We run machining and press lines in several plants, and our own fitters keep the robots going.
We need a floor-mounted six-axis robot arm to load heavy parts into machines.

1. It carries 170 kg, gripper included, with the wrist centre out to 2,700 mm from the vertical axis. The load's centre may lie 300 mm in front of the tool face and 200 mm to one side.
2. The tool face follows ISO 9409-1-125-6-M10. Our air hoses run outside and need fixing points along the arm.
3. With its hand straight, the arm enters a machine opening 400 mm square, to 500 mm behind the tool face.
4. Stations stand all round it, so there may be no dead sector. A half turn with full load at full reach takes 3 s at most.
5. If the control runs away at full speed and load, a mechanical stop must catch the base turn. The two big arm joints need end stops too.
6. When power fails, the arm holds its load in any pose. Each joint can be freed on its own to release a trapped person.
7. The base, with its sockets, stands on 900 x 750 mm of floor. The robot weighs at most 1,300 kg and is moved on truck forks 125 x 50 mm, which spread to 1,150 mm over their outside edges.
8. Supply is 400 V and sealing IP54. Four weeks without power must not cost the joint positions.
9. Our fitters can change any motor, and the main cable set, with the robot still bolted down.
10. We take 300 a year. This is a mid-priced machine: price counts, but a standing line costs us more.

The maker is a machine builder that assembles by hand. It has one large milling table and no budget for permanent metal moulds or forging dies.

---

**What the load asks of each joint**

The load weighs 170 × 9.81 = 1,668 N. I put the tool face 235 mm from the wrist centre, so the load's centre lies up to √(535² + 200²) = 571 mm from it. Axes 4 and 5 then hold 1,668 × 0.571 = 952 N m, or about 980 with the wrist's own weight. Axis 6 holds 1,668 × 0.2 = 334 N m. At axis 3 the load alone makes 1,668 × 1.81 = 3.0 kN m, and at axis 2 1,668 × 2.96 = 4.9 kN m. With the arm's own weight I estimate 4.4 and 10.8 kN m.

The links are 300 mm out to the shoulder, 1,165 to the elbow, then 210 up and 1,220 along to the wrist. A parallelogram would bring the elbow's motor down to the shoulder, but its rods would limit the elbow's travel. A plain chain of links leaves it 283°.

**A shoulder that can't lift the arm alone**

The shoulder's reducer, 374 mm across, gives 6.5 kN m continuously, so it can't hold 10.8 alone. A counterweight 0.6 m behind the axis would need 5,300 / (9.81 × 0.6) = 900 kg to help enough, and would break the mass limit. A gas spring does it with about 20 kg. Its 50 mm rod at 183 bar pushes 1,963 mm² × 18.3 N/mm² = 36 kN.

The spring acts on a 135 mm crank and is anchored 543 mm behind axis 2. With the arm upright it lies in line with the axis and gives no torque. At 80° forward it has shortened by 96 mm, pushes about 43 kN on a lever of 124 mm, and gives back 5.3 kN m. The drive's worst pose then asks about 6.0 kN m.

**Six drives**

I count 0.8 of motor torque times gearing, and never more than the reducer's rating.

- Axis 1: 38 N m × 154 gives 4.7 kN m; the reducer limits it to 4.0.
- Axis 2: 35 × 220 gives 6.16 kN m against 6.0.
- Axis 3: 35 × 159 gives 4.45 kN m against 4.4.
- Axis 4: 9.55 × 153 gives 1.17 kN m against 0.98.
- Axis 5: 9.55 × 150 gives 1.15 kN m against 0.98.
- Axis 6: 7.2 × 87 gives 0.50 kN m against 0.33.

All reducers are bought cycloidal units whose own bearings carry the joint, so no link needs a separate bearing seat for it. Axis 2's bearings work hard: by my estimate 51 kN of 55, and 16.4 kN m of 18, when the gas spring, a full swing and axis 1's peak torque come together. Their supplier must confirm that force and moment may act at once.

**A full turn without a dead sector**

The cables must rise through the middle of axis 1. The motor therefore stands 150 mm off centre and drives a hollow reducer through a pair of gears.

A fixed stop post 44 mm wide and a dog 50 mm wide at a radius of about 280 mm would block 94 / 280 rad = 19°. So the post slides 52 mm each way in a track in the base, and holds the dog at about 181° on either side.

At 115°/s the loaded arm, at about 3,500 kg m², brings ½ × 3,500 × 2.0² = 7 kJ. Two steel tubes at each end of the slide fold at about 60 kN each over 55 mm and take 6.6 kJ. Friction in the track must take the rest. A drive that still pushes with its peak of 10 kN m adds 10 × 0.055 / 0.28 = 2.0 kJ, which this stop doesn't cover.

**A wrist for a 400 mm opening**

A motor in line with axis 5 would stand 230 mm out beyond the reducer and make the wrist about 500 mm wide. I lay it across the forearm, 302.5 mm back, and drive the joint by a toothed belt at 2:1.

A fork would hold the wrist on both sides, but its second arm would add some 43 mm and cover the hatch to the axis 6 motor's plugs. One side arm is enough: axis 5's bearings are rated 3 kN m, and I estimate 2.1 at axis 3's peak torque. The wrist is 321 mm wide and 276 high over covers and hose pads.

**Links at 300 a year**

Weldments would need long fixture time and stress relief for each robot, and permanent moulds are ruled out. Cored sand castings give closed boxes with the bosses in place. Base, turret, lower arm, elbow housing and wrist body are ductile iron. The forearm is aluminium A356, because each kilogram about 2 m out costs axis 2 some 20 N m.

Casting asks for 1 to 2° of draft on most outer faces, openings through which the cores come out, and 4 mm of stock on main machined faces. The lower arm, over 1.5 m long, lies diagonally on the large table. At each reducer a pilot centres the link, and one 8 mm dowel in a radial slot sets the angle, so the two fits don't bind. I estimate 160 MPa in the turret under standing load and 200 MPa in the lower arm at peak torque; strain gauges must confirm both, and fatigue at the fillets must be worked out to choose the iron's grade.

**Twelve cables through moving joints**

Each motor has a power and an encoder cable. All twelve pass a tube of 54 mm bore in axis 1. Two outside loops cross shoulder and elbow. Past axis 4, in the forearm, the wrist's four cables form a coil of 3.5 turns at R60; ±360° bends it between R84 and R47 and hardly twists it.

Each cable has its own module in the base's connectors, small enough to be drawn through every hole. The main cable set is changed through a hand hole of 160 x 84 mm inside the connector box. The wrist's cables part from it at couplings in the elbow.

**Building and repairing it**

The base gets its stop, cable tube and reducer, then the turret. The lower arm follows with the axis 2 reducer, then the elbow. The forearm is built complete with its wrist and slides into the elbow. The gas spring is pinned in empty with the arm upright, and filled in place. Cables and covers come last.

Motors 1 and 2 unbolt from outside, and 3 to 5 come out behind covers. Motor 6 comes out at the front, once the tool flange and the reducer are off. The brakes sit in the motors, so on axes 2 to 6 whatever hangs on a joint must be propped before its motor is taken out.

**Check against the brief**

1. Load: to be tested. Four drives suffice by calculation, but axis 3 has only about 1% in hand and axis 2 about 3%, on estimated link weights; the heavier sum in point 7 could use that up. Both must be worked out anew from weighed links, with the stronger motors of point 6. Axis 2's bearings run close to both their limits at once. Reach: missed by 15 mm. The links add up to 2,703 mm, but axis 2 stops at 80° forward, which gives 300 + 1,147 + 1,238 = 2,685 mm. With 1,236 mm along to the wrist instead of 1,220 it would be 300 + 1,147 + 1,254 = 2,701 mm. The elbow housing's front end, the axis 4 motor's way out and the cables there must be worked out for that. It also asks some 40 N m more of axis 3, which needs the stronger motor of point 6.
2. Tool face: met, with six M10 threads and a 10 mm pin hole on a 125 mm circle, a 160 mm spigot and an 80 mm recess. Hoses: met, with M8 pads on lower arm, elbow and forearm.
3. Opening: met, 321 x 276 mm without your hoses.
4. Dead sector: met, ±180°. Half turn: about 2.3 s at 10 kN m peak; to be tested.
5. Base stop: missed if the drive still pushes at its peak; with the drive cut, to be tested, since it relies on friction. The stop's tubes must fold at 1.1 × (7 + 2.0) / (2 × 0.055) = 90 kN each, which leaves a tenth for my guesses, and the friction besides. Track, dog and axis 2's bearings must be worked out for that, and a crash test must prove it. The slide and its tubes are changed after such a crash. Axes 2 and 3: missed at full speed. Their end buffers catch an overrun or a released brake, not such a blow. Crushable stops, worked out together with the joints' bearings for full speed and load with the drive pushing, must replace them. The gas spring bottoms at 91°, 9° after axis 2's stop is met at 82°. If that stop must fold farther, the spring needs a longer stroke.
6. Holding: met while axis 5's belt is whole, missed if it tears. Axis 2's brake holds 72 × 220 = 15.8 kN m against 10.8. Axis 5's brake acts through the belt, so a torn belt lets the wrist drop. A second brake of 18 × 2 = 36 N m, on the reducer's input, must close when power fails or a sensor finds the belt torn; button 5 must free it too, and the wrist must stay under 400 mm wide. At a guessed 4 kg it costs axis 3 4 × 9.81 × 1.24 = 49 N m, which is all that drive has in hand, and it takes most of what axis 2 has. Both must therefore get axis 1's 38 N m motor, and the elbow cover and the cables under it must make room for it, as it is 280 mm long instead of 255. Release: met with the mains on, missed in a power cut. Six buttons free the joints one by one, with 24 V from the controller's cabinet. In a power cut they are dead without a backup battery, so the cabinet must get one of 24 V and 7 Ah; all six brakes together take 4.6 A.
7. Floor: met, 800 x 680 mm. Mass: estimated at 1,030 kg, though a sum over the links gives nearer 1,160; both pass, and the first robot is to be weighed. Forks: met, 149 x 101 mm clear beside the screw heads.
8. 400 V: met, all six motors are made for it. IP54: to be tested. Positions: met; one lithium cell feeds all encoders at under 1 mA, so four weeks take less than 672 h × 1 mA = 0.67 Ah of some 2.4 Ah in a fresh one, and it is changed from outside.
9. Repair: met for the cable set and four motors. Motor 3 must pass the cable loop that ends in its cover, and motor 4, 281 mm long with its pinion and washer, must tilt out through a 256 mm opening; both to be tested.
10. Price: not costed; castings and bought units must be quoted at 300 a year. Volume: not shown. The one milling table would have 6 × 300 = 1,800 cast links a year to machine, so their hours must be worked out. Standing time: the life of reducers, belt and moving cables must be worked out too.

You should know that the model below doesn't have the longer forearm, the stronger base stop, the crushable stops of axes 2 and 3, their stronger motors, the second brake and the cabinet's backup battery yet. I won't release it until they are in.

design.py (build123d, millimetres) builds the pieces and their assembly, and ends with product, the parts list, where each made piece names the folder of its shop programs. Its other words: bodies: what moves as one, the first standing still; joins: how the copies of a body hold; joints: a tree, each at 0 in the pose drawn; stops: copies that meet at the end of a range; loops: pins that close a linkage; couples: gears, screws, belts and cables; followers: pushed along until they touch; cables: drawn only; order: each copy with the way it comes from, and how far; show: about six seconds of the product at work; stands: false if it is held, hung or bolted down; mounted: what a wall, door or bench holds; pushed: stays until it is moved on; slings: cloth or cord fast to two bodies; yearly: how many are made in a year; spec: the ratings, loads, sizes and flows of such a product; drives: what moves each axis; tools: tool points with their payload; unit: two parts of one bought reducer or screw. Part 1 of 5:

FILE: design.py
"""Six-axis industrial robot arm: 170 kg payload, 2,700 mm reach, gas balancer, one-sided wrist."""

import functools
import math
from bisect import bisect
from itertools import accumulate
from typing import NamedTuple

from build123d import *


# ---------------------------------------------------------------- axes
SHOULDER_X, SHOULDER_Z = 300, 640
LOWER_ARM = 1165
ELBOW_RISE, FOREARM = 210, 1220
FLANGE = 235  # wrist centre to tool face
PAYLOAD = 170  # kg
SHOULDER = Vector(SHOULDER_X, 0, SHOULDER_Z)
ELBOW = SHOULDER + (0, 0, LOWER_ARM)
WRIST = ELBOW + (FOREARM, 0, ELBOW_RISE)
X, Y, Z = Vector(1, 0, 0), Vector(0, 1, 0), Vector(0, 0, 1)

# ---------------------------------------------------------------- shop sizes
STOCK, PAD_STOCK = 4, 3  # on cast faces that are machined, and on small pads
DRESS_SCREW = 8  # the pads along elbow and forearm are faced and tapped for the user's hoses and cables
DRAFT = 2
CAST_PLAY = 6  # between two faces as cast that pass each other
LEAD = 0.8  # lead-in chamfer
BEVEL, EASE = -LEAD, -0.4  # in an outline, a corner with a negative size is chamfered
PLAY = 0.08  # comes off every spigot's diameter
PRESS = {1: 0.05, 4: 0.05, 5: 0.07}  # goes on to a pressed tube's diameter
TIGHT, TIGHTER = 0.015, 0.03  # go on to a bearing's journal (k5), and come off its seat in the balancer's eyes (P7)
GUARD_T, SHEET, PANEL_T, PLATE = 2.28, 3.04, 4.76, 9.53
RUBBER, GASKET = 1.5, 1.25  # a gasket as cut, and as squeezed
FOAM, FOAM_SEAT = 6, 4  # the same of foam, which seals on a face as cast
DOWEL, CORD = (8, 16), 3  # dowel pins, and the O-rings' cord
DOWEL_SLOT, DOWEL_DEPTH = (10, DOWEL[0] + 0.02), DOWEL[1] / 2 + 1  # length and width of the slot that takes a dowel's free end; depth of its slot and of its hole
PITCH = {3: 0.5, 4: 0.7, 5: 0.8, 6: 1, 8: 1.25, 10: 1.5, 12: 1.75, 16: 2, 20: 2.5, 24: 2}
TAP_DRILL = {3: 2.5, 4: 3.3, 5: 4.2, 6: 5, 8: 6.8, 10: 8.5, 12: 10.2, 16: 14, 20: 17.5, 24: 22}
CLEARANCE = {3: 3.4, 4: 4.5, 5: 5.5, 6: 6.6, 8: 9, 10: 11, 12: 13.5, 16: 17.5}
HEAD = {3: 5.5, 4: 7, 5: 8.5, 6: 10, 8: 13, 10: 16, 12: 18, 16: 24}
COUNTERBORE = {6: 11, 8: 15, 10: 18, 12: 20, 16: 26}
COUNTERSINK = {6: 13.5, 10: 22.5}
GREASE_PLUG, GAUGE_HOLE = (10, 1, 8), (6, 8)  # DIN 906: thread, pitch, length; a zero gauge's pin hole: diameter, depth


class Reducer(NamedTuple):
    """A bought cycloidal reducer. Lengths run from the output face toward the motor."""
    ratio: int
    output: float  # diameters
    case: float
    flange: float
    bore: float  # of the carrier, which holds the input
    hollow: float  # of the input; 0 if it takes the motor's shaft
    length: float
    nose: float  # where the case begins
    flange_from: float
    flange_to: float
    input_from: float
    input_to: float


class Motor(NamedTuple):
    """A bought servo motor with brake and encoder."""
    frame: float
    flange: float
    length: float
    brake: float
    cap: float  # the encoder's length
    cap_d: float
    pilot: float
    circle: float  # of its four screws
    screw: int
    shaft: float
    shaft_length: float
    shoulder: float
    key: tuple  # width, height, length, depth in the hub (DIN 6885)
    end_screw: int
    socket: float  # distance from the face
    leads: tuple  # power and encoder: (place across the side, plug diameter, cable diameter)


class Gear(NamedTuple):
    module: float
    teeth: int
    width: float

    @property
    def radius(self):
        return self.module * self.teeth / 2


# ---------------------------------------------------------------- drives
REDUCER = {1: Reducer(46, 290, 330, 380, 130, 72, 148, 12, 108, 138, 30, 156),
           2: Reducer(220, 294, 328, 374, 64, 0, 135, 10, 48, 68, 65, 118),
           3: Reducer(159, 252, 284, 330, 64, 0, 125, 10, 48, 68, 55, 108),
           4: Reducer(75, 216, 250, 296, 80, 40, 88, 10, 26, 46, 6, 92),
           5: Reducer(75, 168, 190, 226, 85, 54, 76, 6, 18, 34, 12, 81),
           6: Reducer(87, 126, 150, 184, 40, 0, 65, 5, 31, 45, 28, 62)}
MAIN_MOTOR = Motor(176, 16, 255, 70, 50, 110, 114.3, 200, 12, 35, 79, 44, (10, 8, 28, 3.3), 10, 182, ((-24, 34, 14), (26, 22, 6)))
ARM_MOTOR = Motor(100, 11, 230, 68, 32, 66, 95, 115, 8, 19, 45, 26, (6, 6, 16, 2.8), 6, 159, ((-9, 20, 9), (12, 14, 6)))
TURRET_MOTOR = MAIN_MOTOR._replace(length=280, socket=207)
HAND_MOTOR = ARM_MOTOR._replace(length=190, brake=60, cap=35, socket=124)
MOTOR = {1: TURRET_MOTOR, 2: MAIN_MOTOR, 3: MAIN_MOTOR, 4: ARM_MOTOR, 5: ARM_MOTOR, 6: HAND_MOTOR}
MOTOR_PILOT = 3.5  # depth of the seat; the pilot is 0.5 shorter
MAIN_PINION, CENTRE_GEAR_1 = Gear(3, 23, 36), Gear(3, 77, 30)
WRIST_PINION, CENTRE_GEAR_4 = Gear(1.5, 29, 20), Gear(1.5, 59, 18)
BACKLASH = 0.05  # of the module, on each wheel
MAIN_WASHER, WRIST_WASHER, PULLEY_WASHER = (50, 7), (28, 5), (68, 4.5)  # diameter, thickness
MOTOR_1_ANGLE = 98
MOTOR_1_OFFSET = MAIN_PINION.radius + CENTRE_GEAR_1.radius
MOTOR_4_OFFSET = WRIST_PINION.radius + CENTRE_GEAR_4.radius
BELT_CENTRES = 302.5  # HTD 896-8M on 24 and 48 teeth
BELT_PITCH, BELT_WIDTH, BELT_BACK, BELT_LINE = 8, 20, 2.4, 0.69
SMALL_TEETH, LARGE_TEETH, SMALL_WIDTH, LARGE_WIDTH = 24, 48, 21.5, 22
GROOVE_D, GROOVE_DEPTH, GROOVE_FLARE, TIP_R = 5.4, 3.6, 8, 0.8  # HTD 8M groove, ISO 13050: its round, depth, flank angle and tip radius
BELT_TOOTH = (5.2, 3.4)  # across its round, and high
BEARING = {1: (80, 100, 10), 4: (40, 52, 7)}  # 6816 and 6808: bore, outside, width
BEARING_FLOAT, DISC_SPRING = 1.5, {1: (99, 76, 0.8), 4: (51, 36, 0.5)}  # their outer rings slide, and a spring lies behind each: outside, bore, thickness
SEAL = {1: (60, 80, 8), 4: (30, 42, 6)}
SEAL_5 = {"case": (160, 180, 10), "rear": (85, 105, 10), "front": (60, 75, 8)}  # this reducer stands in the dry belt room, so it is sealed round its carrier and at both ends of its input
TAIL = {4: (200, 16), 5: (SEAL_5["case"][0], 12)}  # a carrier's rear end, where it is smaller than its bearings: diameter, length
SHAFT_HOLE = {1: 86, 2: 70, 3: 70}  # cored, inside the main motors' O-rings
WALL_2, WALL_3, REAR_GAP = 24, 24, 4  # motor walls, and the room behind a reducer
GEAR_CASE, GEAR_ROOM, HEAD_ROOM, CASE_STEP = 58, (192, 33.5), (76, 38), (238, 4)
MOTOR_FLANGE, FLANGE_SPIGOT = 38, (146, 6)
TUBE = {1: (63.5, 4.7625, -28, 296), 4: (31.75, 2.38125, -11, 150)}  # stock, wall, ends from the shoulder
TUBE_5 = (58, 45, 52.5, -11.8, 112)  # collar, bore, outside, ends
WRIST_LANES = {(5, 0): (5.5, 2), (5, 1): (2, -8), (6, 0): (-5, 4), (6, 1): (-5, -5)}  # of four cables, in the axis 4 tube
OUTPUT_RING = {1: 140, 2: 270, 3: 110, 4: 198, 5: 150, 6: 72}  # bores of the O-rings; those of axes 2, 4 and 5 go round their through-bolts
OUTPUT_CIRCLE, CASE_CIRCLE = {2: 248, 4: 174, 5: 132}, {2: 351, 5: 207}  # of those bolts, and of two cases' screws
CASE_RING = {1: 325, 2: 323, 3: 279, 6: 145}  # on the cases' pilots, which shut the grease rooms
MAIN_RING, WRIST_RING, GEAR_CASE_RING, SQUEEZED = 100, 65, 204, 2.4
OUTPUT_PILOT = {1: 6, 2: 6, 3: 6, 4: 4, 5: 4, 6: 3}  # depth of the recess that takes each output

# Each reducer's output face, with z toward its motor
OUTPUT = {1: Plane((0, 0, 160), X, Z),
          2: Plane(SHOULDER - 168 * Y, X, Y),
          3: Plane(ELBOW - 277 * Y, X, Y),
          4: Plane(WRIST - 583 * X, Y, -X),
          5: Plane(WRIST - 77 * Y, X, -Y),
          6: Plane(WRIST + (FLANGE - 22) * X, Y, -X)}
# Each motor's mounting face, with z along its shaft and x toward its sockets
MOUNT = {1: Plane(X.rotate(Axis.Z, MOTOR_1_ANGLE) * MOTOR_1_OFFSET + 405 * Z, -X, -Z),
         2: Plane(OUTPUT[2].origin + (REDUCER[2].length + REAR_GAP + WALL_2) * Y, -X, -Y),
         3: Plane(OUTPUT[3].origin + (REDUCER[3].length + REAR_GAP + WALL_3) * Y, X + Z, -Y),
         4: Plane(OUTPUT[4].origin - (REDUCER[4].length + GEAR_CASE) * X + MOTOR_4_OFFSET * Y, -Y, X),
         5: Plane(WRIST - BELT_CENTRES * X - 132 * Y, -X, -Y),
         6: Plane(OUTPUT[6].origin - (REDUCER[6].flange_to + MOTOR_FLANGE + FLANGE_SPIGOT[1]) * X, Y, X)}
# The turning parts stand so that a pinion's tooth points into a gap of its wheel
ROTOR = MOUNT | {1: Plane(MOUNT[1].origin, -X.rotate(Axis.Z, MOTOR_1_ANGLE), -Z)}
INPUT = OUTPUT | {1: Plane(OUTPUT[1].origin, ROTOR[1].x_dir, Z), 2: Plane(OUTPUT[2].origin, -X, Y), 3: Plane(OUTPUT[3].origin, X + Z, Y),
                  4: Plane(OUTPUT[4].origin, -Y, -X)}

# ---------------------------------------------------------------- base
FOOT, FOOT_T, FOOT_R = 680, 25, 130
PAD_FROM, PAD_TOP = 212, 35
ANCHORS, ANCHOR_D = [(240, 298), (298, 240)], 26  # eight M24 floor bolts
FLOOR_PIN, JACK_HOLE = (276, 276), (240, 240)
BASE_TOP, BASE_FLOOR = 292, 128
CONE = [(238, 20), (234, 184, 45), (208, 220, 14), (206, BASE_TOP + STOCK)]  # radius, height, corner
RIB_W, RIB = 100, [(190, 10), (335, 10), (301, 178, 75), (214, 224), (190, 224)]
BOX_W, BOX_TOP, BOX_BACK, BOX_SLOPE, BOX_BLEND = 376, 205, 434, 10, 14
BOX_WINDOW, BOX_MIDDLE, PANEL = (304, 132), 102, (352, 176)
BULKHEAD, BULKHEAD_PAD, BULKHEAD_HOLES = -246, 224, (32, -32)  # it shuts the box off from the room under the floor
HAND_HOLE, HAND_HOLE_Z, FOAM_W = (160, 84, 20), 71, 9  # in the bulkhead: the harness and its clamp are changed through it
GLAND, GLAND_Z, GLAND_SCREWS = (216, 122), 77, [(x * way, z) for x, z in ((99, 46), (99, 104), (36, 130)) for way in (-1, 1)]  # the plate that shuts it and carries the grommets
# Every cable lies in the box as a loop, so that the panel comes 200 out. Power and signal: where the loop turns, its two heights, and each axis's depth behind the panel
SERVICE_LOOPS = ((-154, 142, 24, (72, 87, 102, 114, 123, 132)), (160, 50, 100, (79, 72, 65, 58, 51, 44)))
WELL_WINDOW, DRAIN = (55, 174, 40), (-150, 12.7, 6)  # angle, height, diameter; x, width and depth of a groove under the foot
CONNECTORS, CONNECTOR = {"power": (-80, 30), "signal": (-80, -32)}, ((140, 43), (112, 35), (130, 32))  # size 24B: flange, cut-out, screws
MODULE_PITCH = 14.7
BUTTONS, BUTTON_HOLE = [(20 + 22 * k, -50) for k in range(6)], 7.2
BOARD, BOARD_AT, BOARD_HOLES, STANDOFF = (132, 66, 1.6), (75, 26), (122, 56), (4.2, 12)
HOLDER, HOLDER_AT, HOLDER_SCREWS, CELL = (21, 49, 16), (75, -24), 34, (14.4, 50.4)  # diameter, depth and height; size AA
CELL_SPRING = 5  # as fitted; it is 9 long when free
CAP_THREAD, CAP_SEAT = 18, 2 + CELL_SPRING + CELL[1] - HOLDER[1]
EARTH_AT = (0, 149)  # y and height on the bulkhead, which is left bare there
CLAMP_AT, CLAMP_D = (-140, 0, 68), 55  # the harness's clamp under the floor
CHANNELS, BUTTON_ROW, BRAKE_ROW, PIN_PITCH, BATTERY_PITCH = [-42 + 16 * k for k in range(6)], 26, -26, 2.5, 2  # on the board
SUPPLY_PLUG, BATTERY_PLUG, ENCODER_PLUG = (-57, -10), (57, 14), (57, -14)
DOG_R, DOG, DOG_FOOT = 274, (44, 50), 239
# The axis 1 stop slides in the roof of the connector box, so that the turret's dog passes half a turn each way before it is held
SLIDE_R, SLIDE, SLIDE_PIN, SLIDE_TRAVEL, SLIDE_PLAY = 283, (84, 68, 42), (44, 40), 52, 0.4
SLIDE_FLOOR, SLIDE_BLANK, TRACK_FLOOR, TRACK_WALL = 177, 110, 17, 16
SLIDE_COVER, SLIDE_SCREWS = (136, 362, 15.88), [(x, y * way) for x in (-53, 53) for y in (16, 48, 80, 150) for way in (-1, 1)]
# Two steel tubes at each end of the slide fold at 60 kN each over 55 mm. With the slide's friction that takes 8 kJ; the loaded arm brings 7 at full reach and speed
CRUSH_TUBE, CRUSH_SEAT, CRUSH_PITCH, CRUSH_STROKE = (31.75, 2.38125, 78), (32, 6), 40, 55  # stock, wall and free length; its seat in the slide

# ---------------------------------------------------------------- turret
TURRET_BOTTOM, DECK_UNDER, DECK_TOP, BOLT_SEAT, BLOCK_TOP, BOSS_TOP = 298, 356, 390, 398, 442, 452
DECK = [(-282, -382, 8), (14, -382, 30), (204, -188), (204, 98), (48, 300, 60), (48, 368), (-128, 368), (-128, 230, 60), (-215, 80, 120), (-215, -130, 40), (-282, -172, 20)]
SKIRT = [(358, -113, 14), (358, 78, 14), (200, 78, 12), (150, 146, 60), (36, 224, 60), (-96, 208, 60), (-206, 76, 110), (-206, -110, 110), (-120, -230, 40), (-120, -322, 10), (-4, -322, 40)]
BLOCK = [(358, -113, 14), (358, 78, 14), (200, 78, 20), (200, -60), (124, -90), (104, -168, 25), (118, -251.5, 28)]
BLOCK_WALL, BLOCK_ROOF, BLOCK_FLOORS = 18, 20, (26, 18, 18)  # it is a closed box of three cells, the first over the dog
PEDESTAL_REAR, PEDESTAL_SIDES, PEDESTAL_WALL, PEDESTAL_BLEND = 116, (-124, -22), 22, 16  # it carries the axis 2 housing down to the bolt ring
HOUSING_R, HOUSING_BACK_R, HOUSING_FRONT, HOUSING_SEAT_R = 201, 194, -130, 187
RING_R, GEAR_ROOM_R, BOLT_R, BOLT_ARCS, BOLT_TRACK = 193, 154, 176, [(11.25, 45), (146.25, 292.5)], 24
MARK_2, MARK_3 = -25, 25  # the angles of the zero marks
MARK_2_R = SHOULDER_Z - BLOCK_TOP - CAST_PLAY  # the reach of the lower arm's mark, which swings over the block
# The lower arm's dog carries two buffers, which meet the housing's zero mark and a lug behind it
SHOULDER_STOPS, SHOULDER_LUGS, SHOULDER_LUG = (82, -62), (MARK_2, 168), (44, 239)  # where they touch; the lugs' angles; their thickness and reach
SHOULDER_BUFFER, SHOULDER_BUFFER_AT, DOG_ROOT = (60, 32, 25), (222, -97), -160  # radius and y
TOP_LUG, TOP_LUG_AT = (30, 26), (45, 217, -28)  # on the housing's back edge: angle, radius, y
CLIP_AT, CLIP_SCREW, CLIP_D = (80, 18, 703), (142, 703), 38  # the harness's clip on the housing
POCKET = (505, 177.8, 114.3, 6.35)  # 7 x 4.5 inch tube: length, width, height, wall
POCKET_X, POCKET_Y, POCKET_Z = -40, 372, 296
POCKET_HOLES = [(x, z) for x in (-55, 55) for z in (-28, 22)]

# ---------------------------------------------------------------- balancer
BALANCER_Y, BALANCER_ANGLE, CRANK, ANCHOR_DISTANCE = -284, 16, 135, 543
BALANCER_WAY = X.rotate(Axis.Y, -BALANCER_ANGLE)
FRONT_PIN = SHOULDER + BALANCER_WAY * CRANK
REAR_PIN = SHOULDER - BALANCER_WAY * ANCHOR_DISTANCE
PIN_SEAT, PIN_HEAD, PIN_HEAD_T, PIN_SHANK, PIN_D, PIN_END = -378, 96, 9, 50, 40, -238
EAR_R, EAR_T, EAR_OUTER, EAR_TOE, OUTER_BOSS = 72, 21, -379, 14, -314
GUARD_PAD, GUARD_PAD_AT = (74, 68), (-130, 418)
EYE_R, EYE_W, EYE_LENGTH, EYE_SHANK, EYE_THREAD, STUD = 44, 38.1, 88, 50, 24, 26
PIVOT = (40, 68, 38)  # SL04 5008 PP, which also holds the eye sideways
BARREL_D, BARREL_FROM, BARREL_TO, BARREL_SEAM = 114, 226, 455, 439  # along the balancer, from the rear pin
ROD_D, GAS_BORE, GAS_ENDS, PISTON_T, PISTON_HOLES = 50, 98, 28, 14, (6, 72, 20)  # 1.22 litres of gas, which pass the guide piston through its holes: count, circle, size
STROKE, STROKE_IN, VALVE = 125, 3, (16, 6, 436)  # how far it is in with the arm upright; the filling valve's diameter, height and place
NECK_FLANGE, NECK_D, NECK_FLATS = 18, 54, (46, 40)
SEAT_D, SEAT_T, SEAT_HOLE, CUFF_D = 124, 8, 25, 130
BREATHERS, BREATHER = 90, (12, 17, 6)  # their distance; thread, across flats, head
BELLOWS_D, BELLOWS_TO, COLLAR_TO, FOLDS = 142, 226, 260, 12
CLIPS, CLIP_W = (EYE_LENGTH, COLLAR_TO - 20), 7.5

# ---------------------------------------------------------------- lower arm, from axis 2
ARM_PARTING, ARM_EDGE, ARM_WALL = -290, 20, 10
ARM = [  # height, rear and front x, outer and inner y
    (FRONT_PIN.Z - SHOULDER_Z, FRONT_PIN.X - SHOULDER_X - 72, FRONT_PIN.X - SHOULDER_X + 72, -390, -140),
    (90, 48, 201, -390, -140), (140, 22, 198, -390, -140), (176, -26, 193, -389, -141), (204, -82, 189, -388, -144),
    (240, -110, 184, -388, -149), (300, -115, 174, -388, -162), (400, -115, 156, -390, -183), (500, -117, 140, -394, -201),
    (600, -121, 130, -399, -214), (700, -125, 125, -405, -224), (800, -131, 125, -408, -230), (900, -142, 130, -399, -229),
    (1000, -160, 149, -375, -222), (1080, -173, 172, -350, -217), (LOWER_ARM, -179, 179, -338, -215)]
LOWER_HUB_R, LOWER_HUB_FACE, LOWER_HUB_BACK = 182, -203, -134
UPPER_HUB_R, UPPER_HUB_FACE, UPPER_HUB_BACK, UPPER_FLOOR_R = 177, -308, -212, 141
RECESS_R, RECESS_TIP, RECESS_TIP_R = 150, 222, 84
FORK_OUTER, FORK_INNER, FORK_TOP, FORK_ARCH = -368, -197, 350, 76
FORK_WALL, WEB_TOP = 17, 375  # the walls round the fork, and the end of the web on the inner one
FORK_TIP, BRIDGE_TOP = (58, -60), 130  # from the front pin: radius and angle of the front wall's lower end, and the height up to which that wall is solid with both bosses
EYE_ROOM = (50, 60, 15)  # between those bosses: radius, width, cove
THICKER = {300: (9, 0), 400: (4, 0), 1000: (4, 4), 1080: (14, 14)}  # by height, on the rear and front walls: round the arch, and where they run into the upper hub's rim
HUB_RIBS = (-38, 56)  # under the upper hub
HUB_PLATE, HUB_PLATE_HOLES, HUB_DISC = (76, 26), 56, -312
WINDOW, WINDOW_AT = (118, 172), (-4, 318)
ARM_PADS, ARM_PAD, PAD_HOLES = [(-6, 895, -411), (2, 683, -410), (14, 478, -398)], (134, 36), 100  # x, height, y of the face
LABEL, LABEL_AT = (98, 44), (14, 578, -402)
SMALL_PAD, SMALL_PAD_AT, SMALL_PAD_HOLES = (70, 28), (70, 198, -393), 40
STOP_R, STOP_FACES, STOP_LUG, BUFFER, STOP_POST, STOP_FOOT_R = 212, (-52, -111), (28, 42), (50, 25), (56, 58), 41  # axis 3 buffers, the lug that meets them, and their posts
HARNESS_HOLES, GROMMET = [(10, 450, -180), (-10, 700, -216)], (50, 40, 62, 14)  # x, height, y of the boss; seat, bore, flange, length
BRACKET_AT, BRACKET_FOOT, BRACKET_SCREWS = (18, 638, -212), 80, (24, 60)  # it carries the harness past the elbow's sweep
BRACKET_ANGLE, BRACKET_BEND, BRACKET_LEG, BRACKET_W, BRACKET_CLIPS = 63, 12, 450, 56, (150, 430)

# ---------------------------------------------------------------- elbow, from axis 3
ELBOW_ROWS = [  # belly (x, z), back (x, z), near and far half width, fullness
    ((100, -110), (-150, 50), 124, 118, 2.6), ((155, -82), (-138, 134), 128, 122, 2.6), ((198, -38), (-92, 197), 130, 126, 2.6),
    ((238, 2), (-24, 245), 130, 130, 2.6), ((280, 34), (62, 284), 130, 134, 2.6), ((321, 58), (170, 310), 129, 137, 2.6),
    ((366, 73), (280, 322), 127, 138, 2.5), ((422, 80), (390, 328), 125, 138, 2.4), ((484, 85), (484, 330), 124, 137, 2.35)]
ELBOW_WALL, BARREL_R, FAR_R, FAR_FACE, FAR_OPENING = 11, 174, 170, 132, 146
RING_FROM, RING_ROOM_FROM, RING_BORE = 475, 487, 44
SIDE_PAD, SIDE_PAD_AT = (150, 112), (352, 210, -133)
TOP_PADS = [(112, 334, 78, 66, 60), (310, 333, 22, 88, 26), (577, 365, 22, 68, 24)]  # x, top, length, width, depth
TOP_PAD_HOLES = [[(x, y) for x in (-25, 25) for y in (-20, 20)], [(0, -30), (0, 30)], [(0, -12), (0, 12)]]  # for a valve block and hose clamps
ELBOW_COVER_H, COVER_WALL = 92, 6
DOOR, DOOR_AT, DOOR_OPENING = (296, 160), (316, 146, 205), (256, 120)  # the axis 4 motor comes out through it
ELBOW_POSTS, ELBOW_POST_Y = [(225, 155), (225, 255)], -98  # behind it, the wrist's loom parts from the harness

# ---------------------------------------------------------------- forearm and wrist, from the wrist centre
FOREARM_ROWS = [  # x, near and far y, half height, its fall toward the far side, fullness
    (-566, -122, 122, 122, 0, 2), (-520, -121, 119, 116, 0, 2.1), (-480, -124, 115, 111, 0, 2.3), (-440, -135, 111, 108, 0, 2.6),
    (-405, -148, 107, 105, 0.02, 3), (-372, -152, 104, 95, 0.12, 3.4), (-338, -152, 102, 85, 0.24, 4), (-290, -152, 101, 83, 0.26, 4.4),
    (-250, -152, 99, 81, 0.26, 4.4), (-232, -152, 88, 80, 0.28, 4),
    # From here the box runs on behind the side arm as a closed haunch, just outside the wrist's sweep
    (-214, -152, 52, 81, 0.33, 3.3), (-196, -152, 6, 85, 0.36, 2.8), (-176, -152, -35, 93, 0.32, 2.5), (-154, -152, -66, 102, 0.2, 2.4), (-134, -152, -83, 107, 0.06, 2.6), (-119, -152, -94, 108, 0, 3)]
FOREARM_WALL, FOREARM_FLANGE_R, FOREARM_FLANGE_TO, FOREARM_ROOM_FROM = 11, 126, -560, -546
SIDE_R, SIDE_INNER, SIDE_OUTER, SIDE_RIM = 112, -111, -154, 87
MOTOR_FLOOR, BELT_FLOOR, BELT_FLOOR_FROM = -136, -151, -228  # the belt's recess is deep round the motor, and shallow over the haunch
COVER_OUTSIDE = [(-3, 112.5, 0), (14, 109.5, 0), (34, 104.5, 4), (46, 99, 11), (52, 92, 18), (55, 82, 23)]  # height, radius, setback of the front end
COVER_INSIDE = [(-4, 93.5, 0), (16, 92, 0), (34, 90, 5), (43, 86, 11), (48, 80, 16), (50, 72, 19)]
COVER_SCREW_R, COVER_SEAT, COVER_NOTCH = 102, 10, 12.7
MOTOR_PLATE = [(-54, 54, 6), (-26, 78, 6), (62, 78, 6), (62, -78, 6), (-26, -78, 6), (-54, -54, 6)]
PLATE_SLOTS, SLOT_TRAVEL = [(x, z) for x in (-10, 44) for z in (-66, 66)], 6
MOTOR_OPENING = (-84, 57, 55)  # from the motor's axis: back, forward, half height
HATCH, HATCH_AT, HATCH_OPENING = (172, 110), (-326, 104), (134, 72)
COUPLING, COUPLING_X, COUPLING_Z, POST = (17, 72), -196, 18, 35  # the axis 6 cables part between the belt's spans
GUARD_R, GUARD_POSTS = 83, [(x, z) for x in (-210, -96) for z in (-75, 75)]  # a plate between the belt drive and those cables
GUARD_WINDOW, GUARD_NOTCH = (96, 64), (-350, 52)
COIL_R, COIL_FROM, COIL_TO, COIL_TURNS = 60, -505, -420, 3.5  # the wrist's loom winds up and unwinds with axis 4
COIL_CLAMP, COIL_CLAMP_Y, COIL_BOSS, COIL_STUD = 23, -10, -88, 16
HAND_BOW, HAND_LANES = (-84, -199, 46), ((5, 8), (-5, -8))  # the cables of axis 6 lie slack over the guard, and twist with axis 5 in its tube
FOREARM_POCKET, FOREARM_HOLE = (72, -570), 32  # in the rear wall, round the axis 4 tube
DRESS_LUG = (-124, -132, 46, 30, 160)  # x, y, length, width, top
DRESS_PADS = [DRESS_LUG, (-62, -132, 50, 30, 116), (42, -132, 34, 30, -116), *((x, 0, 22, width, top * way) for x, width, top in ((-573, 30, 138), (-482, 80, 120)) for way in (1, -1))]
WRIST_R, WRIST_BACK, WRIST_BOSS_R, WRIST_BOSS_FACE, WRIST_ROOM = 92, -94, 108, -93, 72
WRIST_WALL, WRIST_CHANNEL, NOSE_5 = -52, (36, -60), 194  # behind the axis 5 bolts; the cables' way through it: width and floor; the recess round the reducer's nose
WRIST_DOOR, WRIST_DOOR_Y, WRIST_OPENING = (110, 108), 98, (74, 72)  # over the axis 6 motor's plugs
TOOL_FLANGE_D, TOOL_CIRCLE, TOOL_RECESS = 166, 125, 80  # ISO 9409-1-125-6-M10


# ================================================================ drawing aids
def polar(radius, angle, centre=(0, 0)):
    return centre[0] + radius * math.cos(math.radians(angle)), centre[1] + radius * math.sin(math.radians(angle))


def circle_of(count, diameter, first=0):
    return [polar(diameter / 2, first + 360 * k / count) for k in range(count)]


def three_groups(each, diameter, step, first):
    """A reducer's output screws stand in three groups, between its crankshafts."""
    return [polar(diameter / 2, first + 120 * group + step * (k - (each - 1) / 2)) for group in range(3) for k in range(each)]


def corners_of(width, height):
    return [(sx * width / 2, sy * height / 2) for sx, sy in ((1, 1), (-1, 1), (-1, -1), (1, -1))]


def side(y, x=0, z=0):
    """The plane at y that faces the near side; its own x and y are x and z."""
    return Plane((x, y, z), X, -Y)


def flipped(plane):
    return Plane(plane.origin, plane.x_dir, -plane.z_dir)


def radial(frame, angle, radius, height):
    """The plane that touches a cylinder about the frame's z, and looks outward."""
    return Plane(frame.location * Rot(0, 0, angle) * Pos(radius, 0, height) * Rot(0, 90, 0))


def rounded_corners(points):
    """For each corner (x, y, radius) of a closed outline: where its arc or chamfer starts, the arc's middle, and its end."""
    spots = [Vector(*p[:2]) for p in points]
    for k, point in enumerate(points):
        here, radius = spots[k], point[2] if len(point) > 2 else 0
        back, on = (spots[k - 1] - here).normalized(), (spots[(k + 1) % len(spots)] - here).normalized()
        half = math.radians(back.get_angle(on)) / 2
        reach = radius / math.tan(half) if radius > 0 else -radius
        yield here + back * reach, here + (back + on).normalized() * (radius / math.sin(half) - radius) if radius > 0 else None, here + on * reach


def outline(points, plane=Plane.XY):
    """The face inside the points (x, y) or (x, y, corner radius), on the plane."""
    corners, edges = list(rounded_corners(points)), []
    for (start, middle, end), following in zip(corners, corners[1:] + corners[:1]):
        if middle is not None:
            edges.append(Edge.make_three_point_arc(start, middle, end))
        elif start != end:
            edges.append(Edge.make_line(start, end))
        if (following[0] - end).length > 1e-6:
            edges.append(Edge.make_line(end, following[0]))
    face = Face(Wire(edges))
    return plane * (face if face.normal_at().Z > 0 else -face)


def turned(points, plane=Plane.XY):
    """The profile (radius, height, corner radius) revolved about the plane's z."""
    return plane * Solid.revolve(outline(points, Plane.XZ), 360, Axis.Z)


def bore(plane, *steps, lead=LEAD):
    """What a stepped bore takes away under the plane: steps of (diameter, depth), and a lead-in at the mouth."""
    mouth = steps[0][0] / 2
    points, top = [(0, 0), (mouth + lead, 0)] if lead else [(0, 0)], -lead
    for diameter, depth in steps:
        points += [(diameter / 2, top), (diameter / 2, -depth)]
        top = -depth
    return turned(points + [(0, top)], plane)


def faced(plane, diameter, height=30):
    """What facing a boss down to the plane takes away."""
    return Solid.make_cylinder(diameter / 2, height, plane)


def draft_face(face, reach):
    """Cuts the part that is being built back to a cast face, which falls both ways from the parting. The face's x is the pull."""
    fall = reach * math.tan(math.radians(1.2))
    extrude(outline([(0, 0), (reach, -fall), (reach, 30), (-reach, 30), (-reach, -fall)], Plane(face.origin, face.x_dir, -face.y_dir)), reach, both=True, mode=Mode.SUBTRACT)


def face_pad(face, length, width):
    """Cuts a pad of the part that is being built down to its face."""
    extrude(outline(corners_of(length + 4, width + 4), face), 2 * PAD_STOCK, mode=Mode.SUBTRACT)


def flow(rows, count):
    """Rows at even steps, on curves that pass through the given ones and never overshoot them."""
    steps = [math.hypot(b[0] - a[0], max(abs(v - u) for u, v in zip(a[1:], b[1:]))) for a, b in zip(rows, rows[1:])]
    rates = [[(v - u) / h for u, v in zip(a, b)] for a, b, h in zip(rows, rows[1:], steps)]
    slopes = [rates[0], *([2 * p * q / (p + q) if p * q > 0 else 0 for p, q in zip(a, b)] for a, b in zip(rates, rates[1:])), rates[-1]]
    out = []
    for i in range(count):
        s, k = i * sum(steps) / (count - 1), 0
        while k < len(steps) - 1 and s > steps[k]:
            s, k = s - steps[k], k + 1
        t, h = s / steps[k], steps[k]
        out.append([(1 + 2 * t) * (1 - t) ** 2 * a + t * (1 - t) ** 2 * h * p + t * t * (3 - 2 * t) * b + t * t * (t - 1) * h * q
                    for a, b, p, q in zip(rows[k], rows[k + 1], slopes[k], slopes[k + 1])])
    return out


def oval(start, end, up, heights, fullness, fall=0):
    """A section whose parting line runs from start to end, with heights along and against up. Both halves lean in for draft."""
    middle, across, edges = (start + end) / 2, (end - start) / 2, []
    for high in (heights[0], -heights[1]):
        lean = math.tan(math.radians(DRAFT)) * abs(high) / across.length
        fine = []
        for k in range(401):
            turn = k * math.pi / 400
            rise = math.sin(turn) ** (2 / fullness) if 0 < k < 400 else 0
            out = math.copysign(abs(math.cos(turn)) ** (2 / fullness), math.cos(turn))
            fine.append(middle + across * (out * (1 - lean * rise)) + up * (high * rise * (1 - fall * out)))
        run = [0, *accumulate((b - a).length for a, b in zip(fine, fine[1:]))]
        spots = [(bisect(run, s := run[-1] * k / 14) - 1, s) for k in range(1, 14)]
        points = [fine[0], *(fine[i] + (fine[i + 1] - fine[i]) * ((s - run[i]) / (run[i + 1] - run[i])) for i, s in spots), fine[-1]]
        ways = [(up * (way * high) - across * lean).normalized() * (run[-1] / 14) for way in (1, -1)]
        edges.append(Edge.make_spline(points, ways, parameters=list(range(15)), scale=False))
    return Wire(edges)


def obround(length, radius, height, setback=0):
    """The wire round two centres that lie length apart on x, the front one set back."""
    rear, front = -length / 2, length / 2 - setback
    return Wire([Edge.make_line((rear, -radius, height), (front, -radius, height)), Edge.make_three_point_arc((front, -radius, height), (front + radius, 0, height), (front, radius, height)),
                 Edge.make_line((front, radius, height), (rear, radius, height)), Edge.make_three_point_arc((rear, radius, height), (rear - radius, 0, height), (rear, -radius, height))])


def gear_face(gear, play=0.0):
    """Involute teeth of 20 degrees, the first on +x; with play, the toothed bore that takes such a wheel."""
    pitch, pressure = gear.radius, math.radians(20)
    base, root, tip = pitch * math.cos(pressure), pitch - 1.25 * gear.module + 3 * play, pitch + gear.module + 3 * play
    involute = lambda angle: math.tan(angle) - angle
    half = lambda r: math.degrees((math.pi / 2 - BACKLASH + 2 * play / gear.module) / gear.teeth + involute(pressure) - involute(math.acos(min(base / r, 1))))
    start, edges = max(base, root), []
    flank = (start, (2 * start + tip) / 3, tip)
    for k in range(gear.teeth):
        at, step = 360 * k / gear.teeth, 360 / gear.teeth
        edges += [Edge.make_three_point_arc(*(polar(r, at + way * half(r)) for r in flank)) for way in (-1, 1)]
        edges += [Edge.make_three_point_arc(*(polar(tip, at + f * half(tip)) for f in (-1, 0, 1))), Edge.make_three_point_arc(*(polar(root, at + a) for a in (half(root), step / 2, step - half(root))))]
        edges += [Edge.make_line(polar(root, at + way * half(root)), polar(start, at + way * half(root))) for way in (-1, 1) if start > root]
    face = Face(Wire(edges))
    return face if face.normal_at().Z > 0 else -face


# ================================================================ holes and screws
class Holes(NamedTuple):
    """Like holes in one face, whose z points out of the metal. A tapped hole's depth is its thread's."""
    face: Plane
    points: list
    size: float
    depth: float
    kind: str = "through"  # or blind, reamed, tapped, tapped through, countersunk, counterbored
    beyond: float = 0  # how far a tap drill goes on past the thread, if not three pitches
    fine: float = 0  # the pitch, if it isn't coarse

    @property
    def pitch(self):
        return self.fine or PITCH[self.size]

    @property
    def core(self):
        return self.size - self.fine if self.fine else TAP_DRILL[self.size]

    def seen_from(self, frame):
        frame = frame if isinstance(frame, Plane) else Plane(frame, X, Z)
        return self._replace(face=Plane(frame.location.inverse() * self.face.location))

    def places(self):
        return [self.face.location * Pos(*point) for point in self.points]

    def steps(self):
        """The hole's wall as (radius, height) from the mouth down."""
        r, bottom = self.size / 2, -self.depth
        if self.kind == "tapped":
            core, floor = self.core / 2, bottom - (self.beyond or 3 * self.pitch)
            return [(r, 0), (r, bottom), (core, bottom), (core, floor), (0, floor - 0.6 * core)]
        if self.kind == "countersunk":
            rim, r = COUNTERSINK[self.size] / 2, CLEARANCE[self.size] / 2
            return [(rim, 0), (r, r - rim), (r, bottom), (0, bottom)]
        return [(r, 0), (r, bottom), (0, bottom - 0.6 * r * (self.kind in ("blind", "reamed")))]

    def cutters(self):
        cutter = turned([(0, 0), *self.steps()])
        return [cutter.moved(place) for place in self.places()]

    def threads(self):
        return [{"male": False, "d": self.size, "pitch": self.pitch, "from": list(place.position), "to": list((place * Pos(0, 0, -self.depth)).position)}
                for place in self.places() if self.kind.startswith("tapped")]


class Screws(NamedTuple):
    """Like screws. The seat lies under their heads, with z toward them; grip is the stack that they clamp."""
    size: int
    length: float
    seat: Plane
    points: list
    grip: float
    standard: str = "ISO4762"

    def places(self):
        return [self.seat.location * Pos(*point) for point in self.points]

    def clear(self, depth=None, skip=0):
        if self.standard == "ISO10642":
            return Holes(self.seat, self.points, self.size, depth or self.grip, "countersunk")
        return Holes(self.seat.offset(-skip), self.points, CLEARANCE[self.size], depth or self.grip - skip)

    def sunk(self, height):
        return Holes(self.seat.offset(height), self.points, COUNTERBORE[self.size], height, "counterbored")

    def tapped(self, through=None):
        face = self.seat.offset(-self.grip)
        return Holes(face, self.points, self.size, through, "tapped through") if through else Holes(face, self.points, self.size, self.length - self.grip + 2 * PITCH[self.size], "tapped")


def drill(*patterns):
    """Cuts the holes from the part that is being built."""
    add([cutter for holes in patterns for cutter in holes.cutters()], mode=Mode.SUBTRACT)


def seen_from(frame, *patterns):
    return [holes.seen_from(frame) for holes in patterns]


def mirrored(points):
    """The same spots, as a flipped plane sees them."""
    return [(x, -y) for x, y in points]


# ---------------------------------------------------------------- faces that pieces are screwed to
BOX_FACE = Plane(Vector(-BOX_BACK, 0, 0) + Z.rotate(Axis.Y, BOX_SLOPE) * BOX_MIDDLE, -Y, (-X).rotate(Axis.Y, BOX_SLOPE))
PANEL_BACK = BOX_FACE.offset(GASKET)
PANEL_FRONT = PANEL_BACK.offset(PANEL_T)
BOARD_FACE = flipped(Plane(PANEL_BACK.location * Pos(*BOARD_AT, PANEL_T - STANDOFF[1])))  # its underside, toward the panel
COVER_FACE = side(SIDE_OUTER - GASKET, WRIST.X - BELT_CENTRES / 2, WRIST.Z)
ELBOW_COVER_FACE = Plane(ELBOW + (FAR_FACE + GASKET) * Y, X, Y)
HATCH_FACE = Plane(WRIST + (HATCH_AT[0], HATCH_AT[1] + GASKET, 0), X, Y)
DOOR_FACE = Plane(ELBOW + DOOR_AT, X, Y).offset(GASKET)
WRIST_DOOR_FACE = Plane(WRIST + (WRIST_DOOR_Y + GASKET) * Y, X, Y)
BELT_ROOM = side(BELT_FLOOR, WRIST.X, WRIST.Z)
GUARD_SEAT, POST_FACE = BELT_ROOM.offset(POST), Plane(BELT_ROOM.location * Pos(COUPLING_X, 0))
ELBOW_POST_FACE = Plane(ELBOW + ELBOW_POST_Y * Y, X, Y)
COIL_CLAMP_FACE = Plane(WRIST + (COIL_TO, COIL_CLAMP_Y, COIL_BOSS), X, Z)
UNDER_FLOOR = flipped(Plane.XY.offset(BASE_FLOOR))
MOTOR_PLATE_FACE = side(MOUNT[5].origin.Y, MOUNT[5].origin.X, WRIST.Z)
TOOL_FACE = flipped(OUTPUT[6]).offset(FLANGE - (OUTPUT[6].origin - WRIST).X)
BALANCER = Plane(REAR_PIN + BALANCER_Y * Y, Y, BALANCER_WAY)
BALANCER_LENGTH = CRANK + ANCHOR_DISTANCE
PIN_FACE = {"front": side(PIN_SEAT, FRONT_PIN.X, FRONT_PIN.Z), "rear": side(PIN_SEAT, REAR_PIN.X, REAR_PIN.Z)}
POCKET_FACES = [side(-POCKET_Y, POCKET_X, POCKET_Z), Plane((POCKET_X, POCKET_Y, POCKET_Z), -X, Y)]
PAD_FACES = [side(y, SHOULDER_X + x, SHOULDER_Z + z) for x, z, y in ARM_PADS]
HUB_PLATE_FACE = side(HUB_DISC, ELBOW.X, ELBOW.Z)
GROMMET_FACES = [Plane(SHOULDER + (x, y, z), X, Y) for x, z, y in HARNESS_HOLES]
BRACKET_FACE = Plane(SHOULDER + (BRACKET_AT[0], BRACKET_AT[2], BRACKET_AT[1]), X, Y)
BRACKET_LEG_FACE = Plane(BRACKET_FACE.location * Pos(0, 0, PLATE + BRACKET_BEND) * Rot(0, BRACKET_ANGLE, 0) * Pos(0, 0, -BRACKET_BEND) * Rot(0, 0, 90))  # its y runs along the leg
BULKHEAD_FACE = Plane((BULKHEAD, 0, 0), -Y, -X)
EARTH_FACE, HAND_HOLE_FACE = Plane(BULKHEAD_FACE.location * Pos(*EARTH_AT) * Rot(0, 0, 180)), Plane(BULKHEAD_FACE.location * Pos(0, HAND_HOLE_Z))
SLIDE_SEAT = Plane((-SLIDE_R, 0, SLIDE_FLOOR), X, Z)
SLIDE_TOP = SLIDE_SEAT.offset(SLIDE[2] + SLIDE_PLAY)
AXIS_2, AXIS_3 = side(0, SHOULDER_X, SHOULDER_Z), side(0, ELBOW.X, ELBOW.Z)
SHOULDER_SEATS = [Plane(AXIS_2.location * Rot(0, 0, lug + touch) * Pos(SHOULDER_BUFFER_AT[0], way * (SHOULDER_LUG[0] / 2 + SHOULDER_BUFFER[2]), -SHOULDER_BUFFER_AT[1]) * Rot(90 * way, 0, 90))
                  for lug, touch, way in zip(SHOULDER_LUGS, SHOULDER_STOPS, (1, -1))]
STOP_SEATS = [Plane(ELBOW - 186 * Y + X.rotate(Axis.Y, -angle) * STOP_R, Y, Z.rotate(Axis.Y, -angle) * way).offset(-BUFFER[1]) for angle, way in zip(STOP_FACES, (1, -1))]
WHEEL = {axis: INPUT[axis].offset(REDUCER[axis].input_to) for axis in (1, 4, 5)}  # where a centre gear or pulley sits
GEAR_TOP = {1: 42, 4: 27, 5: 15.5}  # from there to its screws' heads
GEAR_HUB = {1: 54, 4: 34}  # and to its bearing


def motor_screws(axis, length):
    motor = MOTOR[axis]
    return Screws(motor.screw, length, flipped(MOUNT[axis]).offset(motor.flange), circle_of(4, motor.circle, 45), motor.flange)


def end_screw(axis, wheel, washer, length):
    motor = MOTOR[axis]
    top = motor.shoulder + wheel + washer[1]
    return Screws(motor.end_screw, length, ROTOR[axis].offset(top), [(0, 0)], top - motor.shaft_length, "ISO10642")


def through_bolts(axis, size, length, points):
    seat = REDUCER[axis].length - size - 1
    return Screws(size, length, OUTPUT[axis].offset(seat), points, seat)


def case_screws(axis, size, length, points, sunk=0):
    """From the output side, through the case's flange."""
    r = REDUCER[axis]
    return Screws(size, length, flipped(OUTPUT[axis].offset(r.flange_from + sunk)), points, r.flange_to - r.flange_from - sunk)


def pair(distance):
    return [(-distance / 2, 0), (distance / 2, 0)]


TURRET_RING = [polar(BOLT_R, 11.25 * k) for k in (1, 2, 3, 4, *range(13, 27))]  # none under the motor and the housing
COVER_RING = [*pair(BELT_CENTRES + 2 * COVER_SCREW_R), *((x * BELT_CENTRES / 2, z * COVER_SCREW_R) for x in (-1, 0, 1) for z in (-1, 1))]
SCREWS = {
    "Axis 1 output screw": Screws(16, 55, UNDER_FLOOR, three_groups(5, 236, 18, 60), OUTPUT[1].origin.Z - BASE_FLOOR),
    "Axis 1 case screw": Screws(12, 120, Plane.XY.offset(BOLT_SEAT), TURRET_RING, BOLT_SEAT - TURRET_BOTTOM),
    "Axis 1 gear screw": Screws(8, 55, WHEEL[1].offset(GEAR_TOP[1]), circle_of(6, 106), GEAR_TOP[1]),
    "Axis 1 motor screw": motor_screws(1, 35),
    "Axis 1 end screw": end_screw(1, MAIN_PINION.width, MAIN_WASHER, 25),
    "Axis 2 output screw": through_bolts(2, 12, 140, three_groups(6, OUTPUT_CIRCLE[2], 13, 60 - BALANCER_ANGLE)),
    "Axis 2 case screw": Screws(12, 110, flipped(MOUNT[2]), circle_of(16, CASE_CIRCLE[2], 11.25), REDUCER[2].length + REAR_GAP + WALL_2 - REDUCER[2].flange_to),
    "Axis 2 motor screw": motor_screws(2, 35),
    "Axis 3 outer screw": Screws(10, 40, flipped(OUTPUT[3]).offset(23), three_groups(6, 228, 12.5, 30), 23),
    "Axis 3 inner screw": Screws(16, 45, flipped(OUTPUT[3]).offset(23), three_groups(2, 166, 22, 30), 23),
    "Axis 3 case screw": case_screws(3, 12, 40, circle_of(16, 307, 11.25)),
    "Axis 3 motor screw": motor_screws(3, 35),
    "Axis 4 output screw": through_bolts(4, 12, 100, three_groups(4, OUTPUT_CIRCLE[4], 22, 60)),
    "Axis 4 case screw": case_screws(4, 10, 30, circle_of(16, 274, 11.25), sunk=7),
    "Axis 4 gear screw": Screws(5, 35, WHEEL[4].offset(GEAR_TOP[4]), circle_of(6, 60), GEAR_TOP[4]),
    "Gear case screw": Screws(6, 60, OUTPUT[4].offset(REDUCER[4].length + GEAR_CASE - 7), circle_of(6, 226, 30), GEAR_CASE - 7),
    "Axis 4 motor screw": motor_screws(4, 25),
    "Axis 4 end screw": end_screw(4, WRIST_PINION.width, WRIST_WASHER, 16),
    "Axis 5 output screw": through_bolts(5, 10, 80, three_groups(4, OUTPUT_CIRCLE[5], 22, 60)),
    "Axis 5 case screw": case_screws(5, 8, 20, circle_of(12, CASE_CIRCLE[5], 15), sunk=9),
    "Pulley screw": Screws(6, 25, WHEEL[5].offset(GEAR_TOP[5]), circle_of(6, 69), GEAR_TOP[5]),
    "Axis 5 motor screw": motor_screws(5, 20),
    "Axis 5 end screw": end_screw(5, SMALL_WIDTH, PULLEY_WASHER, 16),
    "Motor plate screw": Screws(8, 25, MOTOR_PLATE_FACE.offset(PLATE + 1.6), PLATE_SLOTS, PLATE + 1.6),
    "Axis 6 output screw": Screws(8, 25, TOOL_FACE.offset(-9), [polar(51, 60 * k + 30 + a) for k in range(6) for a in (-10, 10)], FLANGE - 9 - (OUTPUT[6].origin - WRIST).X),
    "Axis 6 case screw": case_screws(6, 8, 65, circle_of(16, 166, 11.25))._replace(grip=REDUCER[6].flange_to - REDUCER[6].flange_from + MOTOR_FLANGE),
    "Axis 6 motor screw": motor_screws(6, 25),
    "Front pin screw": Screws(6, 20, PIN_FACE["front"].offset(PIN_HEAD_T), circle_of(8, 78, 22.5), PIN_HEAD_T, "ISO10642"),
    "Rear pin screw": Screws(6, 20, PIN_FACE["rear"].offset(PIN_HEAD_T), circle_of(8, 78, 22.5), PIN_HEAD_T, "ISO10642"),
    "Neck screw": Screws(10, 30, BALANCER.offset(BARREL_TO + NECK_FLANGE), circle_of(4, 86, 45), NECK_FLANGE),
    "Near pocket screw": Screws(16, 30, POCKET_FACES[0].offset(POCKET[3]), POCKET_HOLES, POCKET[3]),
    "Far pocket screw": Screws(16, 30, POCKET_FACES[1].offset(POCKET[3]), POCKET_HOLES, POCKET[3]),
    "Side cover screw": Screws(6, 25, COVER_FACE.offset(COVER_SEAT), COVER_RING, COVER_SEAT + GASKET),
    "Elbow cover screw": Screws(6, 16, ELBOW_COVER_FACE.offset(8), circle_of(8, 310, 22.5), 8 + GASKET),
    "Hatch screw": Screws(5, 12, HATCH_FACE.offset(SHEET), [*pair(153), *corners_of(90, 91)], SHEET + GASKET, "ISO7380"),

    "Elbow hatch screw": Screws(5, 12, DOOR_FACE.offset(SHEET), [*pair(276), *corners_of(200, 140), *corners_of(66, 140)], SHEET + GASKET, "ISO7380"),
    "Wrist hatch screw": Screws(5, 12, WRIST_DOOR_FACE.offset(SHEET), circle_of(4, 91), SHEET + GASKET, "ISO7380"),
    "Coupling screw": Screws(6, 10, POST_FACE.offset(POST + 1.5), [(0, 0)], 1.5),
    "Elbow coupling screw": Screws(6, 10, ELBOW_POST_FACE.offset(POST + 1.5), mirrored(ELBOW_POSTS), 1.5),
    "Guard screw": Screws(6, 12, GUARD_SEAT.offset(GUARD_T), GUARD_POSTS, GUARD_T, "ISO7380"),
    "Panel screw": Screws(6, 16, PANEL_FRONT, [*corners_of(328, 152), *corners_of(110, 152)], PANEL_T + GASKET),
    "Connector screw": Screws(4, 8, PANEL_FRONT.offset(4), [(at[0] + x, at[1] + y) for at in CONNECTORS.values() for x, y in corners_of(*CONNECTOR[2])], 4),
    "Board screw": Screws(3, 8, BOARD_FACE.offset(BOARD[2]), corners_of(*BOARD_HOLES), BOARD[2]),
    "Battery screw": Screws(3, 8, PANEL_FRONT.offset(3), [(HOLDER_AT[0] + x, HOLDER_AT[1]) for x, _ in pair(HOLDER_SCREWS)], 3),
    "Earth screw": Screws(6, 10, EARTH_FACE.offset(1), [(0, 0)], 1),
    "Arm plate screw": Screws(8, 16, PAD_FACES[2].offset(SHEET), pair(PAD_HOLES), SHEET, "ISO7380"),
    "Hub plate screw": Screws(6, 12, HUB_PLATE_FACE.offset(SHEET), pair(HUB_PLATE_HOLES), SHEET, "ISO7380"),
    "Stop cover screw": Screws(10, 35, SLIDE_TOP.offset(SLIDE_COVER[2]), SLIDE_SCREWS, SLIDE_COVER[2], "ISO10642"),
    "Gland screw": Screws(6, 20, BULKHEAD_FACE.offset(PLATE), GLAND_SCREWS, PLATE),
    **{f"{name} buffer screw": Screws(8, 20, seat.offset(6), pair(SHOULDER_BUFFER[0] - 26), 6) for name, seat in zip(("Front", "Rear"), SHOULDER_SEATS)},
    "Bracket screw": Screws(10, 25, BRACKET_FACE.offset(PLATE), [(x, 0) for x in BRACKET_SCREWS], PLATE),
    "Bracket clip screw": Screws(8, 12, BRACKET_LEG_FACE.offset(3), [(0, along) for along in BRACKET_CLIPS], 3),
    "Clip screw": Screws(8, 16, Plane((CLIP_SCREW[0], MOUNT[2].origin.Y + 3, CLIP_SCREW[1]), X, Y), [(0, 0)], 3),
}
# One dowel clocks each reducer's output and case. It is pressed into the reducer and stands in a radial slot of the link, so that the pilot alone centres the two.
# The joint's face, with z into the reducer, and the spot on it
DOWELS = {"Axis 1 output": (OUTPUT[1], (118, 0)), "Axis 2 output": (OUTPUT[2], polar(OUTPUT_CIRCLE[2] / 2, 120 - BALANCER_ANGLE)), "Axis 3 output": (OUTPUT[3], (0, -100)),
          "Axis 4 output": (OUTPUT[4], (OUTPUT_CIRCLE[4] / 2, 0)), "Axis 5 output": (OUTPUT[5], (OUTPUT_CIRCLE[5] / 2, 0)), "Axis 6 output": (OUTPUT[6], polar(50, 0)),
          **{f"Axis {axis} case": (flipped(OUTPUT[axis].offset(REDUCER[axis].flange_to)), spot) for axis, spot in
             ((1, polar(BOLT_R, 33.75)), (2, (CASE_CIRCLE[2] / 2, 0)), (3, (153.5, 0)), (4, (137, 0)), (5, polar(CASE_CIRCLE[5] / 2, 30)), (6, (0, 83)))}}


def port(face, wall, spot=(0, 0)):
    """A grease port for a taper plug, drilled this deep."""
    size, pitch, length = GREASE_PLUG
    return Holes(face, [spot], size, length + 2, "tapped", wall - length - 2, pitch)


def case_port(axis, angle, height):
    r = REDUCER[axis]
    radius = (r.flange if r.flange_from < height < r.flange_to else r.case) / 2
    return port(radial(OUTPUT[axis], angle, radius, height), radius - r.output / 2)


def gauge_hole(frame, angle, radius, height):
    return Holes(radial(frame, angle, radius, height), [(0, 0)], *GAUGE_HOLE, "reamed")


# Fresh grease goes in at the motor's end of each reducer and drives the old out at the output's end; that of axis 5 goes across
INLET = {1: port(Plane.XY.offset(BOLT_SEAT - 4), 24, polar(108, 205)), 2: port(flipped(MOUNT[2]), WALL_2, (0, -130)),
         3: port(radial(AXIS_3, 200, BARREL_R, -OUTPUT[3].origin.Y - REDUCER[3].length - REAR_GAP), 40),
         4: port(OUTPUT[4].offset(REDUCER[4].length + GEAR_CASE), GEAR_CASE - GEAR_ROOM[1], polar(76, 105)), 5: case_port(5, 300, 26),
         6: port(radial(OUTPUT[6], 0, WRIST_R, REDUCER[6].flange_to + 25), 60)}
OUTLET = {1: case_port(1, WELL_WINDOW[0], 20), 2: port(AXIS_2.offset(-LOWER_HUB_FACE), OUTPUT[2].origin.Y - LOWER_HUB_FACE), 3: port(HUB_PLATE_FACE, OUTPUT[3].origin.Y - HUB_DISC),
          4: case_port(4, 67.5, 36), 5: case_port(5, 120, 26), 6: case_port(6, 90, 16)}
# At an axis's zero, a reamed hole in each of its two links lies in one plane through the axis, and a gauge with two pins enters both
ZERO = {1: (gauge_hole(Plane.XY, 180, 209, 276), gauge_hole(Plane.XY, 180, 206, 322)), 2: (gauge_hole(AXIS_2, MARK_2, SHOULDER_LUG[1], 108), gauge_hole(AXIS_2, MARK_2, MARK_2_R, 168)),
        3: (gauge_hole(AXIS_3, MARK_3, 191, 236), gauge_hole(AXIS_3, MARK_3, 181, 184)), 4: (gauge_hole(OUTPUT[4], 180, 153, 57), gauge_hole(OUTPUT[4], 180, 131, -32)),
        5: (gauge_hole(OUTPUT[5], 90, SIDE_R, 45), gauge_hole(OUTPUT[5], 90, WRIST_BOSS_R, 0)), 6: (gauge_hole(OUTPUT[6], 180, WRIST_R, 68), gauge_hole(OUTPUT[6], 180, TOOL_FLANGE_D / 2, -6))}


def dowel_hole(name):
    """In the reducer."""
    face, spot = DOWELS[name]
    return Holes(flipped(face), mirrored([spot]), DOWEL[0], DOWEL_DEPTH, "reamed")


def dowel_slot(name, frame=(0, 0, 0)):
    """The mouth of the slot in the link, with x along the radius."""
    (face, spot), frame = DOWELS[name], frame if isinstance(frame, Plane) else Plane(frame, X, Z)
    return Plane(frame.location.inverse() * face.location * Pos(*spot) * Rot(0, 0, math.degrees(math.atan2(spot[1], spot[0]))))


def cut_slots(*mouths):
    """Cuts the dowels' slots from the part that is being built."""
    for mouth in mouths:
        with BuildSketch(mouth) as slot:
            SlotOverall(*DOWEL_SLOT)
        extrude(slot.sketch, DOWEL_DEPTH, -mouth.z_dir, mode=Mode.SUBTRACT)


# ================================================================ base
QUARTERS = [Rot(0, 0, 90 * k) for k in range(4)]
SLIDE_ROOM = (SLIDE[0] + SLIDE_PLAY, SLIDE[1] + 2 * (SLIDE_TRAVEL + CRUSH_TUBE[2]), 6.5)
FOAM_ROOM = (HAND_HOLE[0] + 2 * FOAM_W, HAND_HOLE[1] + 2 * FOAM_W, HAND_HOLE[2] + FOAM_W)
SEAT_1, UNDER_SEAT = REDUCER[1].case + 10, 310  # the faces over and under the floor


def base_rib():
    with BuildPart() as rib:
        extrude(outline(RIB, side(0)), RIB_W, both=True)
        with BuildSketch():
            Rectangle(FOOT + 100, RIB_W + 2)
        extrude(amount=BASE_TOP, taper=1.2, mode=Mode.INTERSECT)
        fillet([e for e in rib.edges() if e.center().X > RIB[0][0] + 5 and e.center().Z > RIB[0][1] + 5 and abs(e.center().Y) > 1], 6)
    return rib.part
